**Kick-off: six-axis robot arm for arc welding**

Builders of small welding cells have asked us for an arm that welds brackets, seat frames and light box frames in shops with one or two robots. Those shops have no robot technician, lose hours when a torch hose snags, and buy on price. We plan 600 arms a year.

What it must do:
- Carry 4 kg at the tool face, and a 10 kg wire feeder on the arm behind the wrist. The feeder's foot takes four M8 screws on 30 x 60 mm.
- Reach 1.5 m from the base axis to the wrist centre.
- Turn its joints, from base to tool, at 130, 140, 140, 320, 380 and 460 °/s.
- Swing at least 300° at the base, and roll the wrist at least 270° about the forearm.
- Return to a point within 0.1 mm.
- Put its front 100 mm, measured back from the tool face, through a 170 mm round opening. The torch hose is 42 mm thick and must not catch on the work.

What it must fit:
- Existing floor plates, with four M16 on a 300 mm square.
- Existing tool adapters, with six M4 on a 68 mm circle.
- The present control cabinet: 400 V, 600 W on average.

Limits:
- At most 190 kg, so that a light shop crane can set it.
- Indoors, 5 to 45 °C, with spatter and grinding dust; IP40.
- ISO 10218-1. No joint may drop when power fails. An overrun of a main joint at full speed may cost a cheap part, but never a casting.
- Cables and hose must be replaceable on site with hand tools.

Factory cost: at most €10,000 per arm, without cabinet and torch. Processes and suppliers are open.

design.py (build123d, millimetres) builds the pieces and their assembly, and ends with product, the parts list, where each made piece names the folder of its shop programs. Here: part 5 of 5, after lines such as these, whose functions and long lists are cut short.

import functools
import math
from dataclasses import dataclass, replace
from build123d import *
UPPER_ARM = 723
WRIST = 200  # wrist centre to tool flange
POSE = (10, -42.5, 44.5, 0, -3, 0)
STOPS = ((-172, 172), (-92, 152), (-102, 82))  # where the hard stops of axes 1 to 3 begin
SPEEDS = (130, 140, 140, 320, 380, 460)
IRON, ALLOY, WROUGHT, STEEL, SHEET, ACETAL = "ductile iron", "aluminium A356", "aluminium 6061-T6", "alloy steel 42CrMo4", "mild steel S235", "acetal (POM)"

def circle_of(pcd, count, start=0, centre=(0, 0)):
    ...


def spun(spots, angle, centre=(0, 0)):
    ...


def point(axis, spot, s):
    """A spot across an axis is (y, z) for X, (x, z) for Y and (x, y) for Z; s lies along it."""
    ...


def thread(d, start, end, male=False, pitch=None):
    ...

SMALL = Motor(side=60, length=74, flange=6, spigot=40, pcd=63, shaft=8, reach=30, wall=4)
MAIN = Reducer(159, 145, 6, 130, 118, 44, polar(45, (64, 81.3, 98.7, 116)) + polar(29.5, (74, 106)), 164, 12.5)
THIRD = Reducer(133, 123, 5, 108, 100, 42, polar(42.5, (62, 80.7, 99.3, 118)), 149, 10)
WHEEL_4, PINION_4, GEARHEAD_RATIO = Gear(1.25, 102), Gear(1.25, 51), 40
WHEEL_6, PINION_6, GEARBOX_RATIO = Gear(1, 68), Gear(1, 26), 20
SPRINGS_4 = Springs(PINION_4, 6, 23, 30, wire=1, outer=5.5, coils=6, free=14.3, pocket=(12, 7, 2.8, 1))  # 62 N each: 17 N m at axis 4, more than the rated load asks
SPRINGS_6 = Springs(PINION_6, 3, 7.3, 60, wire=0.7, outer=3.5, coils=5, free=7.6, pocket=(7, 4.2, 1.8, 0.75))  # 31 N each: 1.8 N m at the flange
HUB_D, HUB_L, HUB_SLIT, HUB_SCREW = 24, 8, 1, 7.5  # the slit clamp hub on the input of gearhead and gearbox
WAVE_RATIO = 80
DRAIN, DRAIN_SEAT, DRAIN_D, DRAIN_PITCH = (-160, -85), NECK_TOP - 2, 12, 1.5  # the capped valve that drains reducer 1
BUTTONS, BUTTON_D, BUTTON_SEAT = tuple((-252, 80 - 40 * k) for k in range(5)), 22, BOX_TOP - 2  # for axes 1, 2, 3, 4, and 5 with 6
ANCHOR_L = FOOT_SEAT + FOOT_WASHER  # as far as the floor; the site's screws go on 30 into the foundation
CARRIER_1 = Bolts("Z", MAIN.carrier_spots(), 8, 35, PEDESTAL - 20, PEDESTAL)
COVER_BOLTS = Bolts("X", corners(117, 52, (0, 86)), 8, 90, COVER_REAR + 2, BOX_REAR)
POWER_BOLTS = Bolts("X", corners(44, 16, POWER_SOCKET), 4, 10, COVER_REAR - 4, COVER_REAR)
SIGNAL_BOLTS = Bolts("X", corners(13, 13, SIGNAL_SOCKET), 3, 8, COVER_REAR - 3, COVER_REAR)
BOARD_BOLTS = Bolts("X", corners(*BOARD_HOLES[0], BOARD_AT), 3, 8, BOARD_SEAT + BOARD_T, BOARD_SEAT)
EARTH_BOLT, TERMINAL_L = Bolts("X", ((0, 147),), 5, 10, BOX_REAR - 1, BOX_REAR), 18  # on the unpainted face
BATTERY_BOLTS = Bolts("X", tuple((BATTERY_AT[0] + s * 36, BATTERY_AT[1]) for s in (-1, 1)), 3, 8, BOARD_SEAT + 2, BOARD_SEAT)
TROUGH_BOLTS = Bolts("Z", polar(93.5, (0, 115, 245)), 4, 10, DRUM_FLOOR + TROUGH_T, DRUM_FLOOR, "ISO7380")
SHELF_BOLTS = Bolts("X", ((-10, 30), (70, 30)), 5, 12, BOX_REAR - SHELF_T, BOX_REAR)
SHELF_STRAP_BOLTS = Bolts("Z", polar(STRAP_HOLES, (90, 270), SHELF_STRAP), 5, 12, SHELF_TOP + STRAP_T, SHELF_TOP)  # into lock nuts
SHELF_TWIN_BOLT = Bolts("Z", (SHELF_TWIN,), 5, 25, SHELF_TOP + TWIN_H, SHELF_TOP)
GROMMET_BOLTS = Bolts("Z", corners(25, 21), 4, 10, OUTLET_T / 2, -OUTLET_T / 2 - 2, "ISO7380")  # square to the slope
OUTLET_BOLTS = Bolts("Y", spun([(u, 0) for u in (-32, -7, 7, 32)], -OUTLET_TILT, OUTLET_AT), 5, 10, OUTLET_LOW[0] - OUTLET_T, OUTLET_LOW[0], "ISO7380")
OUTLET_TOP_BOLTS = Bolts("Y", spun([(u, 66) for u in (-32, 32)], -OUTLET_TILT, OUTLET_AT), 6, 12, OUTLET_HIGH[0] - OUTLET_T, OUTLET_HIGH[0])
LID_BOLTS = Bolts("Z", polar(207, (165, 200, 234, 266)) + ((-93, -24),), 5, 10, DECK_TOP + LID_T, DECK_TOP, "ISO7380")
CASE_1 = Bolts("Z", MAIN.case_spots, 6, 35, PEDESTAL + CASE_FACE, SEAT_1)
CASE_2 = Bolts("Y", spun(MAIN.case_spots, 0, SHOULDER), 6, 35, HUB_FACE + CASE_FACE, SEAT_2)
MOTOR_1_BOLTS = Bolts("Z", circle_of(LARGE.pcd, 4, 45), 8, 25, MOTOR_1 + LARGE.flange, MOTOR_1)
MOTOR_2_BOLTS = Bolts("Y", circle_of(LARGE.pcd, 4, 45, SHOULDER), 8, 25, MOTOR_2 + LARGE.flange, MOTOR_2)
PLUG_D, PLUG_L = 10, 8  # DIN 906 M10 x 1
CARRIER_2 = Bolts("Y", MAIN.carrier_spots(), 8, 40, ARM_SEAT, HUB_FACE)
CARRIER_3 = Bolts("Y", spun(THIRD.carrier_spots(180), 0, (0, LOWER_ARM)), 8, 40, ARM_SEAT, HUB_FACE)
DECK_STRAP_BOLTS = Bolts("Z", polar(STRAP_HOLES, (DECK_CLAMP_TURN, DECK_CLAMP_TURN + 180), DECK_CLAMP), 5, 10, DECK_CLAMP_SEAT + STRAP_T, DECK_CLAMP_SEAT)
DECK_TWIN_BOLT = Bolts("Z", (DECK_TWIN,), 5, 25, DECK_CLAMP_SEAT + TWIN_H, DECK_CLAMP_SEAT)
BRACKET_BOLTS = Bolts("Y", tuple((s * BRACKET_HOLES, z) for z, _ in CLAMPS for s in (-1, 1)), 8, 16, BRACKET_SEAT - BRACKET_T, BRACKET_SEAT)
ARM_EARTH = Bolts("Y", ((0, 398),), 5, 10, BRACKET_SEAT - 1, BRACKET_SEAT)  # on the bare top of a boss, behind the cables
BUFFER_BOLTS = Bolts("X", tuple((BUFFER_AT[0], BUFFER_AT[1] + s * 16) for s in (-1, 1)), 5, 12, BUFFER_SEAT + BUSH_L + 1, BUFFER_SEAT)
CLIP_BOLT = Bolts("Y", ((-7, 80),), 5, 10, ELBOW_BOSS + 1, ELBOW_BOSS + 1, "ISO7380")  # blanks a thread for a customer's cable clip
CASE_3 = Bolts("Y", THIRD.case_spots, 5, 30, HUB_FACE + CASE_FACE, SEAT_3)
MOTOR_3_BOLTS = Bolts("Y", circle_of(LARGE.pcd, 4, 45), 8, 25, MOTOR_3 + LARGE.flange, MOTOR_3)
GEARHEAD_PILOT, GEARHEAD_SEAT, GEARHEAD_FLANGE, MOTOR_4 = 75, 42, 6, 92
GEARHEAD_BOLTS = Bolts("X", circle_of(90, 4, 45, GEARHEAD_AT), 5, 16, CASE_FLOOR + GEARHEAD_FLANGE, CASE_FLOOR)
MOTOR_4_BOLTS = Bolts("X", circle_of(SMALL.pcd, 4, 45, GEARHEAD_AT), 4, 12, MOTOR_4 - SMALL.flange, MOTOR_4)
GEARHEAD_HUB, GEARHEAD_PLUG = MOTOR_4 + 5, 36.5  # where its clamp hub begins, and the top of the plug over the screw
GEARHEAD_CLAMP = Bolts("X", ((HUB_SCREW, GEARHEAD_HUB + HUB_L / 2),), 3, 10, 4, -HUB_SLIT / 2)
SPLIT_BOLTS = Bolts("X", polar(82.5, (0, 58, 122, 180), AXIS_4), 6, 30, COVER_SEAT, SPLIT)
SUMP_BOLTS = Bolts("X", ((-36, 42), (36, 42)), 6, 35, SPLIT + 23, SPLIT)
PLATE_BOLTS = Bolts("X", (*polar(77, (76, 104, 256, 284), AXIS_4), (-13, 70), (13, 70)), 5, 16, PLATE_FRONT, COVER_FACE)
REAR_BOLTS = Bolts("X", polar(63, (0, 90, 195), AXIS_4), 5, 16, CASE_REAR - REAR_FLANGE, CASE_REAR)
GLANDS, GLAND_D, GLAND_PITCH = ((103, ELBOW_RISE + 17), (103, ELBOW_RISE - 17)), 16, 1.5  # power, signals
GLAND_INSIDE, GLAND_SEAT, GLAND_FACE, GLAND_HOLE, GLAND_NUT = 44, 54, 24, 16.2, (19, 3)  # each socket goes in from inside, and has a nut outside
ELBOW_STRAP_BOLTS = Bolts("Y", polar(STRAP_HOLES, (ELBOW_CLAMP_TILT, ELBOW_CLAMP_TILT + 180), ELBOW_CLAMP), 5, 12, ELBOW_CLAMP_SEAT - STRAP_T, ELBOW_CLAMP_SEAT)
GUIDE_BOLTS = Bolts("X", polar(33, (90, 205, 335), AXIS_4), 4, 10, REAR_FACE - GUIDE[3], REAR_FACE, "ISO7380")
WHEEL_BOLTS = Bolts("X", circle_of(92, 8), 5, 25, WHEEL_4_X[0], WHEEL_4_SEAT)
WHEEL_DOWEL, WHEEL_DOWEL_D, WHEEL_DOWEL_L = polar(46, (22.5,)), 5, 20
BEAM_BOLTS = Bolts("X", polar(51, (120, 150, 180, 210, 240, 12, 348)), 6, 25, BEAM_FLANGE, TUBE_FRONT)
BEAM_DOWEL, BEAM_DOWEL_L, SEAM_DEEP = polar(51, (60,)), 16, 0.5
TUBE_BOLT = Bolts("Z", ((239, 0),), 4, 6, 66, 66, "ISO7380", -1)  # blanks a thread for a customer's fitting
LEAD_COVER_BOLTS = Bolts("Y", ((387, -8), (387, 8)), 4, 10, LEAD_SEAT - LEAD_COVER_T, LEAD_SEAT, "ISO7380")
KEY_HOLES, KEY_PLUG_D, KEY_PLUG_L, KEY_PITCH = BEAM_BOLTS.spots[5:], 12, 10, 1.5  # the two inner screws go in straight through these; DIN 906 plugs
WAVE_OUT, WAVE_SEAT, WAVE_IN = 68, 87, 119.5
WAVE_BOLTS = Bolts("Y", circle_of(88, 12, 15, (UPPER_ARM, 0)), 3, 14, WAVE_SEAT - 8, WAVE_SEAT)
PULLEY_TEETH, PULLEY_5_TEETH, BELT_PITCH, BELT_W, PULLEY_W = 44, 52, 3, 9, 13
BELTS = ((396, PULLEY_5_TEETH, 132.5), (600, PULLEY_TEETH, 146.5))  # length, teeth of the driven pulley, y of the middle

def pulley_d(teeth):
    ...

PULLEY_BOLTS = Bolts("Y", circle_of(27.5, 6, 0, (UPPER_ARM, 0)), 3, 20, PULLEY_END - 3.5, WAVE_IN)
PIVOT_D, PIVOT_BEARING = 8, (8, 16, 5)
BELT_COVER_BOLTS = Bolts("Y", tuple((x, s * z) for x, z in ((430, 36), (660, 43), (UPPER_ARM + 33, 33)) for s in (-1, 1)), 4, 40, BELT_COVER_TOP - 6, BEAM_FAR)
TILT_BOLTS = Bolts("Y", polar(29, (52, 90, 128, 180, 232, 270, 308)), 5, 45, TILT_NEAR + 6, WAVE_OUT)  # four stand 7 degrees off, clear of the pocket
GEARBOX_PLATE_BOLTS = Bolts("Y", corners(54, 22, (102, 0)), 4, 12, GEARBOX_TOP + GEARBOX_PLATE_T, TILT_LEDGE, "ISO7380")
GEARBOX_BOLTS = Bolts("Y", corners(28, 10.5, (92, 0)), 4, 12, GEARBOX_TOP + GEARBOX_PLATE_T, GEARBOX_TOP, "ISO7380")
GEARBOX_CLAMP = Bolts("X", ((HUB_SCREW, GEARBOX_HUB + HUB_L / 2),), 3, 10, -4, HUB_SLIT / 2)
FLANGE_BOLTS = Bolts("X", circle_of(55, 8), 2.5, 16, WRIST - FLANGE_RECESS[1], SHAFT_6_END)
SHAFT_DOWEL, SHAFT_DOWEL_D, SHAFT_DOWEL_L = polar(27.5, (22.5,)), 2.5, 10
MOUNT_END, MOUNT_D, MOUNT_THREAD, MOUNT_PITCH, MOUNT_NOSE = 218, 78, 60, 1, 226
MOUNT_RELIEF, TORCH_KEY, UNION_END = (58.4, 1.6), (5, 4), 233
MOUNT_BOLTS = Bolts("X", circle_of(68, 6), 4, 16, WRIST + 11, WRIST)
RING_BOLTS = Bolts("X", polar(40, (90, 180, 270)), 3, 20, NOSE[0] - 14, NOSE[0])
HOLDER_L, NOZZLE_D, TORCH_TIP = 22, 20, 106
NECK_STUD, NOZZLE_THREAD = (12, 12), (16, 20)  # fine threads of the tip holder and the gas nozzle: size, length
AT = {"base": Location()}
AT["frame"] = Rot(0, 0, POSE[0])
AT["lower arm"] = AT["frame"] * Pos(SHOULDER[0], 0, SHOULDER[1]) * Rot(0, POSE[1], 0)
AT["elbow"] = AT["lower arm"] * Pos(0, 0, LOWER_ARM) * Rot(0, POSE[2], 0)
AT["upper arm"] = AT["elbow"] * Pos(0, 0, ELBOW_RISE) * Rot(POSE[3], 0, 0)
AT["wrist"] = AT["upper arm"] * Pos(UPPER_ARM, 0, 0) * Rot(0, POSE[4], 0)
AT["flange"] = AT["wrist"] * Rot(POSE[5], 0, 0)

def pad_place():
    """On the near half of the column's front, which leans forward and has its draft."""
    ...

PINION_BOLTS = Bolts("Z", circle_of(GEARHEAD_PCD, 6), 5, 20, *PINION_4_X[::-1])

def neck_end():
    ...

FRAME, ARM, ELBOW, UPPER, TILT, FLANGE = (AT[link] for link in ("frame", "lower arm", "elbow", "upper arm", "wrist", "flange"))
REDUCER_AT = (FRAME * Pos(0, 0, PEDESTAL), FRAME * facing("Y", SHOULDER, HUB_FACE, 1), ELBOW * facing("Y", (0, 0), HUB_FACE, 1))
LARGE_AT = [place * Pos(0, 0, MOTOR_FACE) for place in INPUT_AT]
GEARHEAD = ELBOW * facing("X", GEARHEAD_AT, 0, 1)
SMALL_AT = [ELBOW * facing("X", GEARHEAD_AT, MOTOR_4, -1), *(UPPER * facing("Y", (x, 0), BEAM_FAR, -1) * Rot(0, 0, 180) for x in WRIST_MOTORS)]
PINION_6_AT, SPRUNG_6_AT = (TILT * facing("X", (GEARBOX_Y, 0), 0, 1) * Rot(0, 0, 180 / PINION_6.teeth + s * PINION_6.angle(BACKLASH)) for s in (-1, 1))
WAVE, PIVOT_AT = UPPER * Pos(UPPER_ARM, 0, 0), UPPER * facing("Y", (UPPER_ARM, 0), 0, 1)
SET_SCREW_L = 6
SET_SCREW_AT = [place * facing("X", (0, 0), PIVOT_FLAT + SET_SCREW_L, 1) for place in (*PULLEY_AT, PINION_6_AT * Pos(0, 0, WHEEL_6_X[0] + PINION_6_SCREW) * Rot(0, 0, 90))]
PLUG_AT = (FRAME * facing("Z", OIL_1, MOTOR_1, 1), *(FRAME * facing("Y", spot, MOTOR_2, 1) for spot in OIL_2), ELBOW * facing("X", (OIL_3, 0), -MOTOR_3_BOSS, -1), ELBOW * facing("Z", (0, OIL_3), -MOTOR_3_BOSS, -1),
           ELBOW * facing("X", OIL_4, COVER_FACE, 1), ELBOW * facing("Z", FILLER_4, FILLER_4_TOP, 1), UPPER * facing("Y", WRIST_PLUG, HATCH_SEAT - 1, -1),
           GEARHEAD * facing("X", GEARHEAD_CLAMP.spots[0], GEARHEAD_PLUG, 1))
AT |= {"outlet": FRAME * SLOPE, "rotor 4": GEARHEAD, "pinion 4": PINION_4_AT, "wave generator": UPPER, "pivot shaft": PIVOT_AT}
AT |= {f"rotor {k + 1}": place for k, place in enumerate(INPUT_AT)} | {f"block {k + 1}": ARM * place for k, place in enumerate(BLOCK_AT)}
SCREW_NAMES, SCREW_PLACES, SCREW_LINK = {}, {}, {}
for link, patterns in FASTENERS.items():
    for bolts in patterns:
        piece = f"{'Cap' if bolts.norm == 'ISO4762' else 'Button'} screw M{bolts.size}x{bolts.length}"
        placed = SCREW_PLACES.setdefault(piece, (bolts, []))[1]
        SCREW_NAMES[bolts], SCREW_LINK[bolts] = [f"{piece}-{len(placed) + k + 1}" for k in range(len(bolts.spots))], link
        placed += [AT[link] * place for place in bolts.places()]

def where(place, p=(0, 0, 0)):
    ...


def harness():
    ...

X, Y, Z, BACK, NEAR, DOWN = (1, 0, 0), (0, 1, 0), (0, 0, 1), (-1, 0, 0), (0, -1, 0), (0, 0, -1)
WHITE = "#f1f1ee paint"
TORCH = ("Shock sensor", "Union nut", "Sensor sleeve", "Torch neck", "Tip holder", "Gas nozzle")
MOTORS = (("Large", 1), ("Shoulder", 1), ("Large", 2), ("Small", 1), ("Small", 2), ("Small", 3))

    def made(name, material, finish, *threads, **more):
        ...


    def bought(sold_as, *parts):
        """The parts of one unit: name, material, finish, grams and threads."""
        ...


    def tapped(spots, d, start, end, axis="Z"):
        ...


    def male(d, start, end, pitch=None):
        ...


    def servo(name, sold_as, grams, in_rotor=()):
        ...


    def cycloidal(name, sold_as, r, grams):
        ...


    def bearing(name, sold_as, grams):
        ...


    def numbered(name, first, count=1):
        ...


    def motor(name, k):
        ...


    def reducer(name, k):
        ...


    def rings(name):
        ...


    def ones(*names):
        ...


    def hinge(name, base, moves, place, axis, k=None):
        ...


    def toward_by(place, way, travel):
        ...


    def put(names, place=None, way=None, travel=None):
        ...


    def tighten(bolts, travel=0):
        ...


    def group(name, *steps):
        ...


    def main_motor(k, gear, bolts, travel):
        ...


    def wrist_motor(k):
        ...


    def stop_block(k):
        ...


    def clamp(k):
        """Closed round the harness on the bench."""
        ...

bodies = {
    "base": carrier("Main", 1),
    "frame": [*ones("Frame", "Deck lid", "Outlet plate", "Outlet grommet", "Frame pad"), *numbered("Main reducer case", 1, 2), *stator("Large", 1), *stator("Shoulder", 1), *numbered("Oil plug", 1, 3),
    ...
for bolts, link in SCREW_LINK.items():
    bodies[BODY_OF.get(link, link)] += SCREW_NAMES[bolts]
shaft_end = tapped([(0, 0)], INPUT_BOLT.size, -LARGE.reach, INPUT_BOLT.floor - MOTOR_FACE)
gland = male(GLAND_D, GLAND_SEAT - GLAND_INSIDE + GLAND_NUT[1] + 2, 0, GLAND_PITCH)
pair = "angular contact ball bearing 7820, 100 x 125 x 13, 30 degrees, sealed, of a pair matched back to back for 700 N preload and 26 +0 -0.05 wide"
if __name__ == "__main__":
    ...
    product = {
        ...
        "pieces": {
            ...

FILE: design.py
            **made("Gearbox plate", WROUGHT, WHITE), **made("Gearbox shim", SHEET, "bright steel"), **made("Axis 6 pinion", STEEL, "bright steel"), **made("Axis 6 shaft", STEEL, "bright steel"),
            **made("Tool flange", STEEL, "bright steel"), **made("Torch mount", WROUGHT, "black anodised", male(MOUNT_THREAD, MOUNT_NOSE, MOUNT_END + MOUNT_RELIEF[1], MOUNT_PITCH)), **made("Hose ring", ACETAL, "black plastic"),
            **servo("Large motor", "AC servomotor 104 square, 4 N m, 4000 rpm, with 24 V brake, resolver, PTC thermistor, oil-tight shaft seal and spigot O-ring", (1500, 2300, 1500, 110, 900, 180), shaft_end),
            **servo("Shoulder motor", "AC servomotor 104 square, long stack, 5 N m, 4000 rpm, with 24 V brake, resolver, PTC thermistor, oil-tight shaft seal and spigot O-ring", (1600, 2800, 1750, 110, 900, 180), shaft_end),
            **servo("Small motor", "AC servomotor 60 square, 0.48 N m, 6000 rpm, with 24 V brake, resolver, PTC thermistor and two angled plugs", (230, 300, 130, 10, 190, 40)),
            **cycloidal("Main reducer", "cycloidal reducer 159 with wide discs, 164 to 1, 610 N m, with main bearings, lip seal and O-rings", MAIN, (2000, 2400, 750)),
            **cycloidal("Elbow reducer", "cycloidal reducer 133, 149 to 1, 245 N m, with main bearings, lip seal and O-rings", THIRD, (1100, 1600, 370)),
            **bought("planetary gearbox 75 with clamp hub input and flange output, 40 to 1, 40 N m rated, 70 N m peak, 1 arcmin",
                     ("Gearhead case", "alloy steel", "blackened steel", 900, *tapped(circle_of(SMALL.pcd, 4, 45), 4, MOTOR_4, MOTOR_4_BOLTS.floor),
                      thread(PLUG_D, *(point("X", GEARHEAD_CLAMP.spots[0], s) for s in (GEARHEAD_PLUG, HUB_D)), pitch=1)),
                     ("Gearhead input", "alloy steel", "bright steel", 45, *GEARHEAD_CLAMP.threads(-HUB_D / 2)), ("Gearhead output", "alloy steel", "bright steel", 420, *PINION_BOLTS.threads())),
            # A size 20 unit; the bolt pattern of its output is made to order, not the catalogue's
            # It has no lip seals at its input, whose drag is 0.1 N m: (0.48 x 52 / 44 - 0.1) x 80 x 0.75 leaves 28 N m at the joint.
            **bought("strain wave reducer with cross roller bearing, flange 97, output 70, hollow 21, 80 to 1, 34 N m, low-drag type with shielded input bearings", ("Strain wave housing", "alloy steel", "grey steel", 940), ("Strain wave output", "bearing steel", "bright steel", 320, *TILT_BOLTS.threads()),
                     ("Wave generator", "alloy steel", "bright steel", 120, *tapped(spun(PULLEY_BOLTS.spots, 0, (-UPPER_ARM, 0)), 3, WAVE_IN, WAVE_IN - 7, "Y"))),
            **bought("right-angle bevel planetary gearbox 32 with clamp hub input and ground locating faces, 20 to 1, 6 N m rated, 12 N m peak, 3 arcmin", ("Gearbox case", "aluminium", "black aluminium", 380, *GEARBOX_BOLTS.threads()),
                     ("Gearbox input", "alloy steel", "bright steel", 40, *GEARBOX_CLAMP.threads(HUB_D / 2)), ("Gearbox output", "alloy steel", "bright steel", 150)),
            **bearing("Front bearing", f"{pair}, front one", 310), **bearing("Rear bearing", f"{pair}, rear one", 310),
            **bearing("Nose bearing", "crossed roller bearing 60 x 76 x 8, slim, sealed, radial clearance 0 to 0.015", 94), **bearing("Pivot bearing", "ball bearing 688-2RS, 8 x 16 x 5", 4), **bearing("Pinion bearing", "ball bearing 698-2RS, 8 x 19 x 6", 7),
            **bought("rotary shaft seal 80 x 95 x 8, NBR", ("Axis 4 seal", "rubber NBR", "black rubber", 34)), **bought("slim rotary shaft seal 55 x 63 x 5, NBR", ("Axis 6 rear seal", "rubber NBR", "black rubber", 7)),
            **bought("slim rotary shaft seal 65 x 73 x 5, NBR", ("Axis 6 seal", "rubber NBR", "black rubber", 8)),
            **bought("V-ring seal 122, NBR", ("V-ring", "rubber NBR", "black rubber", 35)),
            **bought("timing pulley round-tooth 3 mm, 44 teeth, bore 8, flanged", ("Pulley", "aluminium", "aluminium", 45, *tapped([(0, 0)], 4, pulley_d(PULLEY_TEETH) / 2, PIVOT_D / 2, "X"))),
            **{f"Axis {5 + k} belt": {"bought": f"timing belt round-tooth 3 mm, 9 wide, endless, {length} long, {length // BELT_PITCH} teeth", "material": "rubber", "finish": "black rubber", "grams": length / 50, "flexible": True} for k, (length, *_) in enumerate(BELTS)},
            **bought("screw plug DIN 906 M10 x 1", ("Oil plug", "steel", "zinc steel", 4, male(PLUG_D, 0, -PLUG_L, 1))),
            **bought("screw plug DIN 906 M12 x 1.5", ("Key hole plug", "steel", "zinc steel", 7, male(KEY_PLUG_D, 0, -KEY_PLUG_L, KEY_PITCH))),

            **bought("split cable grommet with screw flange, for four 12 mm cables and a 3.5 mm lead, for a 34 x 38 cut-out", ("Outlet grommet", "rubber NBR", "black rubber", 11)), **bought("split cable grommet for four leads, 14 x 31", ("Lead grommet", "rubber NBR", "black rubber", 4)),
            **bought("slit cable protection sleeve, EPDM, 1.5 wall, 28 long", ("Cable liner", "rubber EPDM", "black rubber", 5)),
            **bought("oil drain valve M12 x 1.5 with hose tail and cap", ("Drain valve", "brass", "black plastic", 45, male(DRAIN_D, 0, -8, DRAIN_PITCH))),
            **bought("straight hose union M10 x 1 for 8 mm hose, with sealing ring", ("Drain union", "brass", "nickel", 14, male(PLUG_D, 0, -8, 1))),
            **bought("panel push button M22 with guard collar and numbered cap, changeover contact, 24 V 5 A", ("Brake release button", "PA6", "black plastic", 30, male(BUTTON_D, 0, -10, 1.5))),
            **bought("rectangular power socket, 24 pins and earth, 400 V 16 A", ("Power socket", "aluminium", "grey paint", 190)),
            **bought("circular signal socket, 8 pins, 24 V 2 A", ("Signal socket", "brass", "nickel", 45)),
            **bought("M15 panel socket, rear-mounted, angled outlet, 6 pins and earth, 630 V 7 A", ("Wrist power socket", "brass", "nickel", 28, gland)),
            **bought("M12 panel socket, rear-mounted, angled outlet, 17 pins, 30 V 1.5 A", ("Wrist signal socket", "brass", "nickel", 22, gland)),
            **bought("flat lock nut M16 x 1.5 for panel sockets, 19 across flats", ("Socket nut", "brass", "nickel", 3, thread(GLAND_D, (0, 0, 0), (0, 0, GLAND_NUT[1]), pitch=GLAND_PITCH))),
            **bought("split twin cable clamp for 2 x 10 mm, one M5 screw", ("Twin clamp", "PA6", "black plastic", 7)),
            "Pinion circlip": {"bought": "shaft circlip DIN 471 14 x 1, groove 13.4 x 1.1", "material": "spring steel", "finish": "blackened spring steel", "grams": 0.65, "flexible": True},
            **bought("primary lithium battery pack 7.2 V 2.4 Ah with fuse and lead", ("Battery", "ABS", "blue plastic", 50)),
            **bought("MIG torch for hollow wrists, 350 A, gas-cooled, with keyed shock sensor, union nut and 35 degree neck", ("Shock sensor", "aluminium", "black plastic", 500), ("Sensor sleeve", "silicone", "#b9b6ae plastic", 16),
                     ("Union nut", "steel", "blackened steel", 140, thread(MOUNT_THREAD, (0, 0, MOUNT_END + 0.5), (0, 0, UNION_END - 3), pitch=MOUNT_PITCH)),
                     ("Torch neck", "copper", "black plastic", 210, thread(NECK_STUD[0], *(where(Location(neck_end()), (0, 0, z)) for z in (NECK_STUD[1], 0)), True, 1)),
                     ("Tip holder", "brass", "brass", 95, thread(NECK_STUD[0], (0, 0, 0), (0, 0, NECK_STUD[1] + 2), pitch=1), male(NOZZLE_THREAD[0], HOLDER_L + NOZZLE_THREAD[1], HOLDER_L, 1)),
                     ("Gas nozzle", "copper", "nickel", 85, thread(NOZZLE_THREAD[0], (0, 0, HOLDER_L), (0, 0, HOLDER_L + NOZZLE_THREAD[1] + 2), pitch=1))),
            **bought("flanged steel spacer bush 5.3 x 7 x 3.5", ("Buffer bush", "steel", "zinc steel", 1)), **bought("crimp ring terminal M5, 2.5 mm2", ("Earth terminal", "copper", "tin", 1)),
            "Anchor screw": {"bought": f"ISO4762 M16x{ANCHOR_L}", "finish": "zinc steel", "hosted": True},
            "Foot washer": {"bought": "ISO7089 M16"}, "Lock nut": {"bought": "ISO7040 M5"}, "Set screw": {"bought": f"ISO4026 M4x{SET_SCREW_L}"}, "Cover dowel": {"bought": "ISO2338 6x16"}, "Flange dowel": {"bought": "ISO2338 4x10"},
            "Beam dowel": {"bought": f"ISO2338 6x{BEAM_DOWEL_L}"}, "Shaft dowel": {"bought": f"ISO2338 {SHAFT_DOWEL_D}x{SHAFT_DOWEL_L}"}, "Wheel dowel": {"bought": f"ISO2338 {WHEEL_DOWEL_D}x{WHEEL_DOWEL_L}"},
            # Screws at the reducers are class 12.9 in zinc flake, the others 8.8; all but those in lock nuts go in with medium thread locker.
            **{name: {"bought": f"{bolts.norm} M{bolts.size}x{bolts.length}", "finish": "zinc steel"} for name, (bolts, _) in SCREW_PLACES.items()},
        },
        "bodies": bodies,
        "joins": [
            ["Frame pad-1", "Frame-1", "glue"], ["Flange dowel-1", "Tool flange-1", "press"], *([f"Cover dowel-{k}", "Elbow housing-1", "press"] for k in (1, 2)),
            *([*ones(a, b), "press"] for a, b in (("Front bearing inner ring", "Tubular shaft"), ("Rear bearing inner ring", "Tubular shaft"), ("Front bearing outer ring", "Bearing sleeve"),
                                                  ("Rear bearing outer ring", "Bearing sleeve"), ("Bearing sleeve", "Gear cover"), ("Axis 4 wheel", "Tubular shaft"), ("Wheel dowel", "Tubular shaft"), ("Lead sleeve", "Guide tube"),
                                                  ("Axis 4 seal", "Elbow housing"), ("V-ring", "Tubular shaft"),
                                                  ("Nose bearing inner ring", "Axis 6 shaft"), ("Nose bearing outer ring", "Tilt housing"), ("Axis 6 seal", "Bearing nut"), ("Axis 6 rear seal", "Tilt housing"),
                                                  ("Pinion bearing outer ring", "Gearbox plate"), ("Beam dowel", "Tubular shaft"), ("Shaft dowel", "Axis 6 shaft"),
                                                  ("Outlet grommet", "Outlet plate"), ("Frame stop pin", "Frame"), ("Stop bumper", "Frame stop pin"))),
            *([*ones(a, b), "glue"] for a, b in (("Pivot bearing outer ring", "Axis 5 pulley"), ("Pivot bearing inner ring", "Pivot shaft"),  # medium retaining compound, which a puller parts
                                                 ("Pinion bearing inner ring", "Gearbox output"))),
            [*ones("Gearhead input", "Small motor rotor"), "clamp"], [*ones("Gearbox input", "Pivot shaft"), "clamp"],
        ],
        "joints": [
            hinge("axis 1", "base", "frame", REDUCER_AT[0], Z, 0),
            hinge("axis 2", "frame", "lower arm", ARM, Y, 1),
            hinge("axis 3", "lower arm", "elbow", ELBOW, Y, 2),
            hinge("axis 4", "elbow", "upper arm", UPPER, X, 3),
            hinge("axis 5", "upper arm", "wrist", TILT, Y, 4),
            hinge("axis 6", "wrist", "flange", FLANGE * Pos(WRIST, 0, 0), X, 5),
            *(hinge(f"rotor {k + 1}", link, f"rotor {k + 1}", place, Z) for k, (link, place) in enumerate(zip(("frame", "frame", "elbow", "elbow", "upper arm", "upper arm"), LARGE_AT + SMALL_AT))),
            hinge("pinion 4", "elbow", "pinion 4", GEARHEAD, Z),
            hinge("wave generator", "upper arm", "wave generator", PIVOT_AT, Z),
            hinge("pivot shaft", "wrist", "pivot shaft", PIVOT_AT, Z),
            hinge("pinion 6", "wrist", "pinion 6", PINION_6_AT, Z),
        ],
        "stops": [
            {"joint": f"axis {k + 1}", "at": STOPS[k][end] - POSE[k], "between": pair}
            for k, end, *pair in ((0, 0, "Stop bumper-1", "Base-1"), (0, 1, "Stop bumper-1", "Base-1"), (1, 0, "Stop block-1", "Frame-1"), (1, 1, "Stop block-2", "Frame-1"),
                                  (2, 0, "Elbow housing-1", "Stop block-4"), (2, 1, "Elbow housing-1", "Stop block-3"))
        ],
        "couples": [
            {"follows": "rotor 1", "drive": "axis 1", "ratio": -MAIN.ratio, "between": ["Main reducer input gear-1", "Main reducer carrier-1"], "unit": True},
            {"follows": "rotor 2", "drive": "axis 2", "ratio": MAIN.ratio, "between": ["Main reducer input gear-2", "Main reducer carrier-2"], "unit": True},
            {"follows": "rotor 3", "drive": "axis 3", "ratio": -THIRD.ratio, "between": ones("Elbow reducer input gear", "Elbow reducer carrier"), "unit": True},
            {"follows": "pinion 4", "drive": "axis 4", "ratio": -WHEEL_4.teeth / PINION_4.teeth, "between": ones("Axis 4 pinion", "Axis 4 wheel")},
            {"follows": "rotor 4", "drive": "pinion 4", "ratio": -GEARHEAD_RATIO, "between": ones("Gearhead input", "Gearhead output"), "unit": True},
            {"follows": "wave generator", "drive": "axis 5", "ratio": -WAVE_RATIO, "between": ones("Wave generator", "Strain wave output"), "unit": True},
            {"follows": "rotor 5", "drive": "wave generator", "between": ones("Pulley", "Axis 5 pulley"), "belt": "Axis 5 belt-1"},
            {"follows": "pinion 6", "drive": "axis 6", "ratio": -WHEEL_6.teeth / PINION_6.teeth, "between": ones("Axis 6 pinion", "Axis 6 shaft")},
            {"follows": "pivot shaft", "drive": "pinion 6", "ratio": GEARBOX_RATIO, "between": ones("Gearbox input", "Gearbox output"), "unit": True},
            {"follows": "rotor 6", "drive": "pivot shaft", "between": ["Pulley-2", "Pulley-3"], "belt": "Axis 6 belt-1"},
        ],
        "drives": [
            {"joint": f"axis {k + 1}", "by": [f"{size} motor stator-{n}", f"{size} motor rotor-{n}"], "rated": rated, "peak": peak, "speed": SPEEDS[k], "brake": True, **({"with": "axis 5"} if k == 5 else {})}
            for k, ((size, n), (rated, peak)) in enumerate(zip(MOTORS, ((490, 1200), (600, 1200), (245, 610), (31, 90), (27, 74), (13, 26))))  # the peaks are the drives' current limits
        ],
        "tools": [{"on": "Tool flange-1", "at": where(FLANGE, (WRIST, 0, 0)), "payload_kg": 4}],
        # The drives, contactors and stop circuit are in the cabinet: its emergency stop opens the motor contactors and drops the brake supply.
        # Power socket: 18 pins for six drive outputs, 3 x 0 to 400 V, 10 A peak for motors 1 to 3 and 3 A for motors 4 to 6; 1 for the switched brake supply, 24 V 4 A;
        # 1 for the release supply, 24 V 4 A, which no stop switches off; 1 for their 0 V; 2 for the loop of the six thermistors, which trips the drives; 1 spare; and earth.
        # Each brake release button is a changeover on a three-core lead: it takes the brake of its axis from the switched supply to the release supply for as long as it is held, with the arm slung.
        # Axes 1 to 4 have a button each; the fifth serves axes 5 and 6, whose brakes share a pair.
        # Green leads take the earth to screws of their own on the base and on the lower arm; frame, elbow and upper arm are earthed through their motors' earth cores.
        # Motors 1 to 4 each have one hybrid cable: three phases, earth, and screened pairs for brake, thermistor and resolver. That of motor 4 forks to its two plugs.
        # Motors 5 and 6 share a power cable (six phases and earth) and a signal cable (six resolver pairs, brake pair, thermistor pair, screen, all 24 V or less), each with its socket on the rear cover.
        # From there each of them has a power lead, 4 x 0.5 mm2 for 600 V, and a signal lead, 5 x 2 x 0.14 mm2, both highly flexible and screened.
        # The lead sleeve holds their still end and the grommet their turning one; the 700 mm between them is a coil of three turns, which axis 4 winds or unwinds by 0.43 of a turn.
        # Signal socket: 24 V 0.3 A and the serial link, to the measurement board. The resolver pairs leave the cables behind the power socket as six leads to its plugs; the 7.2 V battery keeps its counters.
        # The 8 mm hose drains reducer 1, which is filled from above, to the valve on the base. The gear rooms of axes 2 to 4 have two plugs each.
        # The torch hose carries wire, gas, welding current and the shock sensor's pair, from a feeder on the elbow (an option, left off).
        # Each loop of axis 1 is clamped at both ends, on the harness bracket and on the deck, and rolls in its own lane of the trough.
        "cables": harness(),
        "order": [
            put("Base-1"), put("Drain valve-1", Location(), Z, 30), put("Drain union-1", Location(), DOWN, 150), put(numbered("Brake release button", 1, len(BUTTONS)), Location(), Z, 40), put("Earth terminal-1", Location(), BACK, 10), tighten(EARTH_BOLT),
            put("Cable trough-1", Location(), Z, 170), tighten(TROUGH_BOLTS, 170),
            group("harness bracket", put("Harness bracket-1"), put(["Cable liner-5", "Twin clamp-1"], Location(), Z, 10), put("Cable strap-5", Location(), Z, 30), tighten(SHELF_STRAP_BOLTS), tighten(SHELF_TWIN_BOLT),
                  put(numbered("Lock nut", 5, 3), Location(), DOWN, 30)),
            put("@harness bracket", Location(), BACK, 45), tighten(SHELF_BOLTS),
            group("connector cover", put("Connector cover-1"), put("Power socket-1", Location(), BACK, 25), tighten(POWER_BOLTS), put("Signal socket-1", Location(), BACK, 25), tighten(SIGNAL_BOLTS),
                  put(ones("Measurement board", "Battery"), Location(), X, 75), tighten(BOARD_BOLTS, 75), tighten(BATTERY_BOLTS, 75)),
            put("@connector cover", Location(), BACK, 30), tighten(COVER_BOLTS),
            group("frame", put("Frame-1"), put("Frame stop pin-1", FRAME, DOWN, 60), put("Stop bumper-1", FRAME, DOWN, 25), put(reducer("Main", 1), FRAME, DOWN, 80), tighten(CASE_1)),
            put("@frame", FRAME, Z, 40), tighten(CARRIER_1, 180),
            *main_motor(1, "Main reducer input gear-1", MOTOR_1_BOLTS, 70), put("Oil plug-1", PLUG_AT[0], Z, 30),
            put("Cable liner-3", FRAME, Z, 35), put("Cable strap-3", FRAME, Z, 35), tighten(DECK_STRAP_BOLTS, 40), put("Twin clamp-2", FRAME, Z, 35), tighten(DECK_TWIN_BOLT, 45),
            put("Deck lid-1", FRAME, Z, 20), tighten(LID_BOLTS),
            group("outlet", put("Outlet plate-1"), put("Outlet grommet-1", AT["outlet"], DOWN, 10)), put("@outlet", FRAME, NEAR, 30), tighten(OUTLET_BOLTS), tighten(OUTLET_TOP_BOLTS), tighten(GROMMET_BOLTS),
            put("Frame pad-1", FRAME * pad_place(), Z, 10),
            put(reducer("Main", 2), FRAME, NEAR, 70), tighten(CASE_2), put(numbered("Oil plug", 2, 2), PLUG_AT[1], Z, 60), *main_motor(2, "Main reducer input gear-2", MOTOR_2_BOLTS, 105),
            group("lower arm", put("Lower arm-1"), *(step for k in range(1, 5) for step in stop_block(k)), put("Earth terminal-2", ARM, NEAR, 10), tighten(ARM_EARTH)),
            put("@lower arm", ARM, NEAR, 30), tighten(CARRIER_2, 75), put("Arm buffer-1", ARM, X, 10), put(numbered("Buffer bush", 1, 2), ARM, X, 20), tighten(BUFFER_BOLTS, 30),
            # The cover is warmed to 120 C, and the sleeve drops in.
            group("gear cover", put("Gear cover-1"), put("Bearing sleeve-1", UPPER, X, 35), put(rings("Rear"), UPPER, X, 35), put(rings("Front"), UPPER, X, 20), put("Oil plug-6", PLUG_AT[5], Z, 15), put("Oil plug-7", PLUG_AT[6], Z, 15)),
            group("tubular shaft", put("Tubular shaft-1"), put("Wheel dowel-1", UPPER, BACK, 50), put("V-ring-1", UPPER, BACK, 100), put("Bearing plate-1", UPPER, BACK, 90), put("@gear cover", UPPER, BACK, 90),
                  tighten(PLATE_BOLTS), put("Axis 4 wheel-1", UPPER, BACK, 60), tighten(WHEEL_BOLTS), tighten(TUBE_BOLT), put("Beam dowel-1", UPPER, X, 15)),
            group("pinion 4", put("Axis 4 pinion-1"), put(numbered("Axis 4 spring", 1, SPRINGS_4.count), ELBOW, X, 15), put("Axis 4 sprung half-1", ELBOW, X, 15), put("Pinion circlip-1", ELBOW, X, 8)),
            # The wrist motors' leads are laid in the sleeve, and wound on the guide tube, on the bench.
            group("rear cover", put("Rear cover-1"), *({"put": ones(name), "path": [toward_by(ELBOW, NEAR, 30), toward_by(ELBOW, X, 45)]} for name in ("Wrist power socket", "Wrist signal socket")),
                  put(numbered("Socket nut", 1, 2), ELBOW, Y, 25), put("Guide tube-1", ELBOW, BACK, 280), tighten(GUIDE_BOLTS), put("Lead sleeve-1", ELBOW, X, 215)),
            # The gear case of axis 4 is packed with grease, and its split face takes anaerobic sealant.
            # With motor 4 braked, the tubular shaft is twisted against the pinion's springs until its wheel enters both halves.
            group("elbow", put("Elbow housing-1"), put("Axis 4 seal-1", ELBOW, X, 40), put(numbered("Cover dowel", 1, 2), ELBOW, X, 15),
                  put(ones("Gearhead case", "Gearhead input", "Gearhead output"), ELBOW, X, 80), tighten(GEARHEAD_BOLTS), put("@pinion 4", ELBOW, X, 25), tighten(PINION_BOLTS, 30),
                  put(motor("Small", 1), ELBOW, BACK, 200), tighten(MOTOR_4_BOLTS, 180), tighten(GEARHEAD_CLAMP, 90), put("Oil plug-9", PLUG_AT[8], Z, 60),
                  put("@tubular shaft", ELBOW, X, 70), tighten(SPLIT_BOLTS, 60), tighten(SUMP_BOLTS, 70), tighten(CLIP_BOLT), put("@rear cover", ELBOW, BACK, 280), tighten(REAR_BOLTS, 55),
                  put(reducer("Elbow", 1), ELBOW, NEAR, 70), tighten(CASE_3), put("Oil plug-4", PLUG_AT[3], Z, 30), put("Oil plug-5", PLUG_AT[4], Z, 30), *main_motor(3, "Elbow reducer input gear-1", MOTOR_3_BOLTS, 150)),
            put("@elbow", ARM, Y, 30), tighten(CARRIER_3, 75),
            put("Beam-1", UPPER, X, 15), put(SCREW_NAMES[BEAM_BOLTS][:5], UPPER, X, 30),
            put(SCREW_NAMES[BEAM_BOLTS][5:], UPPER, X, 325), put(numbered("Key hole plug", 1, 2), UPPER, X, 15), put("Oil plug-8", PLUG_AT[7], Z, 15),
            # The leads' plugs go through the notch; the grommet is closed round the leads, and pushed in from the hose's bore.
            {"put": ["Lead grommet-1"], "path": [toward_by(UPPER, NEAR, 30), toward_by(UPPER, X, 60)]}, put("Lead cover-1", UPPER, X, 55), tighten(LEAD_COVER_BOLTS),
            put(ones("Strain wave housing", "Strain wave output", "Wave generator"), UPPER, NEAR, 60), tighten(WAVE_BOLTS),
            group("gearbox", put(ones("Gearbox case", "Gearbox input", "Gearbox output")), put("Axis 6 pinion-1", TILT, X, 35), put("Set screw-4", SET_SCREW_AT[3], Z, 12),
                  put(numbered("Axis 6 spring", 1, SPRINGS_6.count), TILT, X, 20), put("Axis 6 sprung half-1", TILT, X, 15),
                  put("Gearbox plate-1", TILT, X, 15), put(rings("Pinion"), TILT, X, 15), tighten(GEARBOX_BOLTS), put("Pivot shaft-1", UPPER, Y, 20), tighten(GEARBOX_CLAMP, 25)),
            # The gear room of axis 6 is packed with grease; the gearbox's flanks, the shim and the plate take anaerobic sealant.
            # The plate is screwed down after the shaft is in, and so draws the split pinion into mesh.
            group("wrist", put("Tilt housing-1"), put("Axis 6 rear seal-1", TILT, X, 55), put("Gearbox shim-1", TILT, Y, 10), put("@gearbox", TILT, Y, 45),
                  put("Axis 6 shaft-1", TILT, X, 55), put("Shaft dowel-1", TILT, X, 12), put(rings("Nose"), TILT, X, 30), put("Bearing nut-1", TILT, X, 22), tighten(GEARBOX_PLATE_BOLTS), put("Axis 6 seal-1", TILT, X, 12),
                  put("Tool flange-1", TILT, X, 22), tighten(FLANGE_BOLTS), put("Flange dowel-1", TILT, X, 10), put("Hose ring-1", TILT, NEAR, 70), tighten(RING_BOLTS, 35)),
            put("@wrist", UPPER, NEAR, 100), tighten(TILT_BOLTS),
            put("Axis 5 pulley-1", UPPER, Y, 45), tighten(PULLEY_BOLTS), put(rings("Pivot"), UPPER, Y, 25),
            # Each belt is endless: it is slipped over its pulleys with the motor plate slack, and the plate is then drawn back and tightened
            *wrist_motor(0), {"put": ["Axis 5 belt-1"], "in_place": "wound"}, put("Pulley-3", UPPER, Y, 20), put("Set screw-3", SET_SCREW_AT[2], Z, 22),
            *wrist_motor(1), {"put": ["Axis 6 belt-1"], "in_place": "wound"}, put("Belt cover-1", UPPER, Y, 40), tighten(BELT_COVER_BOLTS),
            *clamp(1), *clamp(2), tighten(BRACKET_BOLTS), put("Cable liner-4", ARM, NEAR, 10), put("Cable strap-4", ARM, NEAR, 30), tighten(ELBOW_STRAP_BOLTS),
            put("Torch mount-1", FLANGE, X, 10), tighten(MOUNT_BOLTS, 30), put(ones(*TORCH), FLANGE, X, 20),
            *({"put": numbered(name, first, 2), "path": [[0, 0, lift], [0, side * 120, 0]]} for name, lift in (("Foot washer", 10), ("Anchor screw", ANCHOR_L + 5)) for first, side in ((1, 1), (3, -1))),
        ],
        "show": [
            {"move": {"axis 1": -45, "axis 2": 52, "axis 3": -28, "axis 5": 40}, "seconds": 1.5},
            {"move": {"axis 2": 68, "axis 3": -36, "axis 4": -40, "axis 5": 30, "axis 6": 60}, "seconds": 1},
            {"move": {"axis 1": 25, "axis 4": 40, "axis 6": -150}, "seconds": 2.5, "steady": True},
            {"move": {"axis 2": 45, "axis 3": -30, "axis 5": 70, "axis 6": 60}, "seconds": 1},
            {"move": {f"axis {k}": 0 for k in range(1, 7)}, "seconds": 1.5},
        ],
        "stands": False,
        "mounted": ["Base-1"],
        "part_of": "arc welding cell, whose foundation takes the anchor screws",  # it is sold alone, and bolted down on site
        "carries": [{"on": ["Tool flange-1"], "newtons": 40}, {"on": ["Elbow housing-1"], "newtons": 100}],
        "spec": {"grams": 171200, "ip": 40, "volts": 400, "watts": 600, "mates": [["Base-1", "holes 300"], ["Tool flange-1", "PCD 68"]]},  # 170 kg, and 1.2 kg of torch
    }
